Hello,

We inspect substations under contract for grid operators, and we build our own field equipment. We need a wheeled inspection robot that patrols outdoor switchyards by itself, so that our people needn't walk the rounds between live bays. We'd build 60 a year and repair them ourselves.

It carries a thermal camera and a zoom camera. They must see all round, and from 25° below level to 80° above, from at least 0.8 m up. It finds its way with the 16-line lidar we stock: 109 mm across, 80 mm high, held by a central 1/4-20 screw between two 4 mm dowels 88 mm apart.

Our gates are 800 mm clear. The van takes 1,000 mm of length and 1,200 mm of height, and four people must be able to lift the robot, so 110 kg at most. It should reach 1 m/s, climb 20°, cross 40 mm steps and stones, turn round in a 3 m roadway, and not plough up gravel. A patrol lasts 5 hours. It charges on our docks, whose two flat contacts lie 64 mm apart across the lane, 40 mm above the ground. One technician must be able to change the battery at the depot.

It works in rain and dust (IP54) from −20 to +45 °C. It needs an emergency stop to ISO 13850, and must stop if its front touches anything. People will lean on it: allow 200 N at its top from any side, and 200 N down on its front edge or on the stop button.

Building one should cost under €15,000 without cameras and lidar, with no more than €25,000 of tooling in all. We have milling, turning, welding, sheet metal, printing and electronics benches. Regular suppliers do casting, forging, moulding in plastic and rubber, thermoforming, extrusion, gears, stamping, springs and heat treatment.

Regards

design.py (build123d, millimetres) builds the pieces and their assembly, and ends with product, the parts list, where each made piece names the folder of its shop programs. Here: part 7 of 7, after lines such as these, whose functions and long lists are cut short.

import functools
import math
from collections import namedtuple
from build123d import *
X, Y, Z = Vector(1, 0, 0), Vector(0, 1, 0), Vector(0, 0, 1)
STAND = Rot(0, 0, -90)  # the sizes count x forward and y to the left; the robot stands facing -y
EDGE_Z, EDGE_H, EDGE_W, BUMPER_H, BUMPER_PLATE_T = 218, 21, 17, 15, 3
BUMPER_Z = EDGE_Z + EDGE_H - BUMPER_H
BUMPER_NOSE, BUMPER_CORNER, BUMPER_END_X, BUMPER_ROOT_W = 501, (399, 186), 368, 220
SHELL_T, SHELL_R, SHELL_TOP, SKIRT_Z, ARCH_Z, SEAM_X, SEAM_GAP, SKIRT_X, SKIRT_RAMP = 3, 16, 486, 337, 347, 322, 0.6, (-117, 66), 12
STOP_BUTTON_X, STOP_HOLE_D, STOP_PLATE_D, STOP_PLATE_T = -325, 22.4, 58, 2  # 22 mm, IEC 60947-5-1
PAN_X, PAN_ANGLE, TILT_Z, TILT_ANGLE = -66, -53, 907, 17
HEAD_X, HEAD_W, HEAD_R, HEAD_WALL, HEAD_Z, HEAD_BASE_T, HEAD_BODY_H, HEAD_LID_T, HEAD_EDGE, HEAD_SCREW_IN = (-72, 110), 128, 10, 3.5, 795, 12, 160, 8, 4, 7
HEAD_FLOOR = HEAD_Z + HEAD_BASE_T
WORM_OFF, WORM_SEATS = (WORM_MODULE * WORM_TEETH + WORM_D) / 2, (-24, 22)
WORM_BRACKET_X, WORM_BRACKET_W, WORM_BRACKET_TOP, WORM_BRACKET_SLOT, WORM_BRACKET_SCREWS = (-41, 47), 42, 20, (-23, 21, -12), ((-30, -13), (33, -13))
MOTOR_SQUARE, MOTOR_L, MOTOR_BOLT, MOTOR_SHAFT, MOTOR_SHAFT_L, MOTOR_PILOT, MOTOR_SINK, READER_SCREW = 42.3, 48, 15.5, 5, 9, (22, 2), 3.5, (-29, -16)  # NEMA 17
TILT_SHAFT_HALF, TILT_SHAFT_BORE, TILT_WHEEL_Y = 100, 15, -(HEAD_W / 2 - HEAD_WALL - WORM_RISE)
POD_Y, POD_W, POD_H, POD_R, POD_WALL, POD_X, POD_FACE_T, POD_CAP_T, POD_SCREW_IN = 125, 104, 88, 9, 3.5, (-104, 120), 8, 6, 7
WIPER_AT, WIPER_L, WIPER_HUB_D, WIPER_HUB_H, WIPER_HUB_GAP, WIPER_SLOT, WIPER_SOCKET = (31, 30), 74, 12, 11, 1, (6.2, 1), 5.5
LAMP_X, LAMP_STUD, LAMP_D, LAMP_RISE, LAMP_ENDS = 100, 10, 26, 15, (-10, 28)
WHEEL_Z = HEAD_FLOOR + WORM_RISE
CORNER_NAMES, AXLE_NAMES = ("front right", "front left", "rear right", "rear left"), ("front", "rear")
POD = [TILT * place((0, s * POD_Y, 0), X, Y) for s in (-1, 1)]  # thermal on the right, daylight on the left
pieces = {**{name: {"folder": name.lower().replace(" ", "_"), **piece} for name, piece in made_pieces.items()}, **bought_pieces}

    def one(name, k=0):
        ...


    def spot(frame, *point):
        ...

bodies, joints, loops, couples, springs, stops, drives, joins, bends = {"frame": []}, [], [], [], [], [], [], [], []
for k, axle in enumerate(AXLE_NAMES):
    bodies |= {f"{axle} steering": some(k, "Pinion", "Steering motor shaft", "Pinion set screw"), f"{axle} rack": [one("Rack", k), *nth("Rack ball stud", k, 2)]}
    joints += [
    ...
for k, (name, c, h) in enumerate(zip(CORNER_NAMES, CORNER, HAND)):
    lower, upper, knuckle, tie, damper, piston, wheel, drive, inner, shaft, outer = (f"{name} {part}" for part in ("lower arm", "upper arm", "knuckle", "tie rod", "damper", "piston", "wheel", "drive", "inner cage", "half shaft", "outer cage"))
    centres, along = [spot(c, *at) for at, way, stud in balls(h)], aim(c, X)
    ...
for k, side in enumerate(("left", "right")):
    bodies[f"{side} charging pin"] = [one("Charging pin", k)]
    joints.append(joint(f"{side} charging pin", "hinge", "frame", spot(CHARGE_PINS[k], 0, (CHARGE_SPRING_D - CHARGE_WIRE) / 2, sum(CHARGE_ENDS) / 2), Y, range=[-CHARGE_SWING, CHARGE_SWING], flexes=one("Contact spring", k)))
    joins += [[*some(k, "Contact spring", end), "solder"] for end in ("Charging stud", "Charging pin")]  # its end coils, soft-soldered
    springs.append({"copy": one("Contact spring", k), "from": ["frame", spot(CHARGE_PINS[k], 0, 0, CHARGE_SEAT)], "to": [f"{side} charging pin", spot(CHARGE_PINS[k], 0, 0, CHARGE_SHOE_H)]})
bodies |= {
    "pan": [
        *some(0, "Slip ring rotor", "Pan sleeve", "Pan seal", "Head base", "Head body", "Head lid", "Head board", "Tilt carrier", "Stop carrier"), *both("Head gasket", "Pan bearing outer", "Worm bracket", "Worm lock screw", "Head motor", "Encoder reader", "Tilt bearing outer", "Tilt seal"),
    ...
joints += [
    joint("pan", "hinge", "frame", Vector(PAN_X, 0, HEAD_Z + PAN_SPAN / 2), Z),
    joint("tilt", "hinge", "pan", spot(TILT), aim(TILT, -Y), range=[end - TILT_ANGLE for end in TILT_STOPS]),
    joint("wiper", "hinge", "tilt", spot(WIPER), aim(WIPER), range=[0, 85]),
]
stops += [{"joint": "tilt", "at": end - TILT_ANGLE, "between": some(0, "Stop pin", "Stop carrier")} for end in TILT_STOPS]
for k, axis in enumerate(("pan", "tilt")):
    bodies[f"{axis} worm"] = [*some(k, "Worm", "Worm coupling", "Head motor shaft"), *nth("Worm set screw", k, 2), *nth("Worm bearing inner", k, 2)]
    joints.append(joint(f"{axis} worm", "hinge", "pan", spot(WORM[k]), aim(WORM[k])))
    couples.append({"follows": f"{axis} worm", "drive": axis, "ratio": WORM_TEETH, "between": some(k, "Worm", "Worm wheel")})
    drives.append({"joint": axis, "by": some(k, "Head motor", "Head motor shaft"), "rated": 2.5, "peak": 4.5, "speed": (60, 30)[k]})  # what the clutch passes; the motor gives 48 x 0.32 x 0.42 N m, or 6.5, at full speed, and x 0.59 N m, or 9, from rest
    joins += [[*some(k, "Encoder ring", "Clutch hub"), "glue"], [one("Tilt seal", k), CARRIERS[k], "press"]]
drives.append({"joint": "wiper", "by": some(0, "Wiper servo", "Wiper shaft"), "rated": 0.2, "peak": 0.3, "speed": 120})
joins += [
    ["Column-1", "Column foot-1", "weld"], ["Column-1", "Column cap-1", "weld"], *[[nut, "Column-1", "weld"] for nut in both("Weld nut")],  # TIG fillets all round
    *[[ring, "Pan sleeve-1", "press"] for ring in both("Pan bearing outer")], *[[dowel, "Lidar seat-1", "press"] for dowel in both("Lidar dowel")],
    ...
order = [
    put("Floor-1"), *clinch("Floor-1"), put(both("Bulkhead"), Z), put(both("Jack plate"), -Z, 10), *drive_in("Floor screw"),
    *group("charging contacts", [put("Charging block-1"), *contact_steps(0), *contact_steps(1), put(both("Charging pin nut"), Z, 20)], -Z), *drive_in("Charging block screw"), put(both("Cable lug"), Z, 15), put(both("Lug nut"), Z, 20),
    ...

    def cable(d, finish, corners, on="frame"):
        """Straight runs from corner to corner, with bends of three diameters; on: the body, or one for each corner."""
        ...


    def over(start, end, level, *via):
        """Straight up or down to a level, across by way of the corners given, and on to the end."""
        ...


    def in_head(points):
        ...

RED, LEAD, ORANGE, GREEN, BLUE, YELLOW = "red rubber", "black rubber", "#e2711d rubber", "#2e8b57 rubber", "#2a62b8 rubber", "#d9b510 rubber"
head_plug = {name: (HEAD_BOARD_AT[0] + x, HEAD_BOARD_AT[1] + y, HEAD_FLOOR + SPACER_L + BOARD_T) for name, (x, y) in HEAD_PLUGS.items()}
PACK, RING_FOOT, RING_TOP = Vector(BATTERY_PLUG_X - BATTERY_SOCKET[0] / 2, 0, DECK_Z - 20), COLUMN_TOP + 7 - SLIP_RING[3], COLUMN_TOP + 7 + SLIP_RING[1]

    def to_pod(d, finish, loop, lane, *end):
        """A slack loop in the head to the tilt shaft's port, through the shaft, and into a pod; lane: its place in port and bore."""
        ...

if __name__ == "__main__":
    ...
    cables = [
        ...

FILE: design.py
        cable(4, ORANGE, in_head(over((WORM_BRACKET_X[1] + 24, -WORM_OFF, WHEEL_Z + MOTOR_SQUARE / 2), head_plug["pan motor"], 865)), "pan"),
        cable(4, ORANGE, in_head(over((WORM_BRACKET_X[1] + 36, TILT_WHEEL_Y, TILT_Z + WORM_OFF - MOTOR_SQUARE / 2), head_plug["tilt motor"], 874)), "pan"),
        cable(3, GREEN, in_head(over((-13, -22, WHEEL_Z + WORM_BRACKET_TOP + 4), head_plug["pan reader"], 865)), "pan"),
        cable(3, GREEN, in_head([(-13, TILT_WHEEL_Y + WORM_BRACKET_TOP + 4, TILT_Z + 22), (-13, 8, TILT_Z + 22), (*head_plug["tilt reader"][:2], TILT_Z + 22), head_plug["tilt reader"]]), "pan"),
        to_pod(4.5, BLUE, [(-2, -3, RING_TOP), (-2, -3, TILT_Z - 38), (-34, 20, TILT_Z - 38), (-24, 50, TILT_Z - 38), (6, 50, TILT_Z - 38)], (-2.4, 2.5, 2), -POD_Y, (POD_X[1] - 92, -POD_Y, 2)),
        to_pod(4.5, BLUE, [(-2, 3, RING_TOP), (-2, 3, TILT_Z - 45), (-27, 22, TILT_Z - 45), (-18, 46, TILT_Z - 45), (24, 46, TILT_Z - 45)], (2.4, -2.5, 2), POD_Y, (POD_X[1] - 96, POD_Y, 2)),
        to_pod(2.5, LEAD, [head_plug["wiper"], (*head_plug["wiper"][:2], TILT_Z - 34), (22, 52, TILT_Z - 34)], (1.3, 3.6, -3.5), POD_Y - 22, (10, POD_Y + WIPER_AT[0], WIPER_AT[1]), (POD_X[1] - 28, POD_Y + WIPER_AT[0], WIPER_AT[1])),
        to_pod(2.5, LEAD, [head_plug["lamp"], (*head_plug["lamp"][:2], TILT_Z - 40), (34, 36, TILT_Z - 40)], (3.9, 2.8, -2.5), POD_Y - 12, (12, POD_Y, 25), (LAMP_X, POD_Y, 25), (LAMP_X, POD_Y, POD_H / 2 - LAMP_STUD)),
    ]

    def stood(item):
        """Turns every point and direction the way the robot stands."""
        if isinstance(item, dict):
            return {key: stood(value) for key, value in item.items()}
        if isinstance(item, list):
            return [stood(value) for value in item]
        return spot(STAND, *item) if isinstance(item, Vector) else item

    product = {
        "name": "Substation inspection robot",
        "yearly": 60,
        "pieces": pieces, "bodies": bodies, "joins": joins, "couples": couples, "stops": stops, "drives": drives, "bends": bends,
        **stood({"joints": joints, "loops": loops, "springs": springs, "cables": cables, "order": order}),
        "rolls": {"along": stood(X), "wheels": [[f"{name} wheel", one("Tyre", k)] for k, name in enumerate(CORNER_NAMES)]},
        "tools": [{"on": "Zoom camera-1", "at": stood(spot(POD[1])), "payload_kg": 0.5}],
        "show": [
            {"move": {"roll": 500}, "seconds": 1.5},
            {"move": {"front steering": 50, "rear steering": 50}, "seconds": 0.7},
            {"move": {"front steering": 0, "rear steering": 0, "pan": 110, "tilt": 45}, "seconds": 1.8},
            {"move": {"wiper": 85}, "seconds": 0.6},
            {"move": {"wiper": 0, "pan": 0, "tilt": -30}, "seconds": 1.8},
        ],
        "spec": {
            "grams": 91000, "volts": 38.4, "run_hours": 5, "ip": 54,
            "loads": stood([
                {"on": "Head lid-1", "newtons": 200, "way": X, "at": Vector(PAN_X, 0, HEAD_FLOOR + HEAD_BODY_H)},  # a hand's push
                {"on": "Stop button-1", "newtons": 200, "way": -Z, "at": Vector(STOP_BUTTON_X, 0, SHELL_TOP)},
                {"on": "Bumper core-1", "newtons": 200, "way": -Z, "at": Vector(BUMPER_NOSE - 25, 0, BUMPER_Z + BUMPER_H)},
            ]),
        },
    }
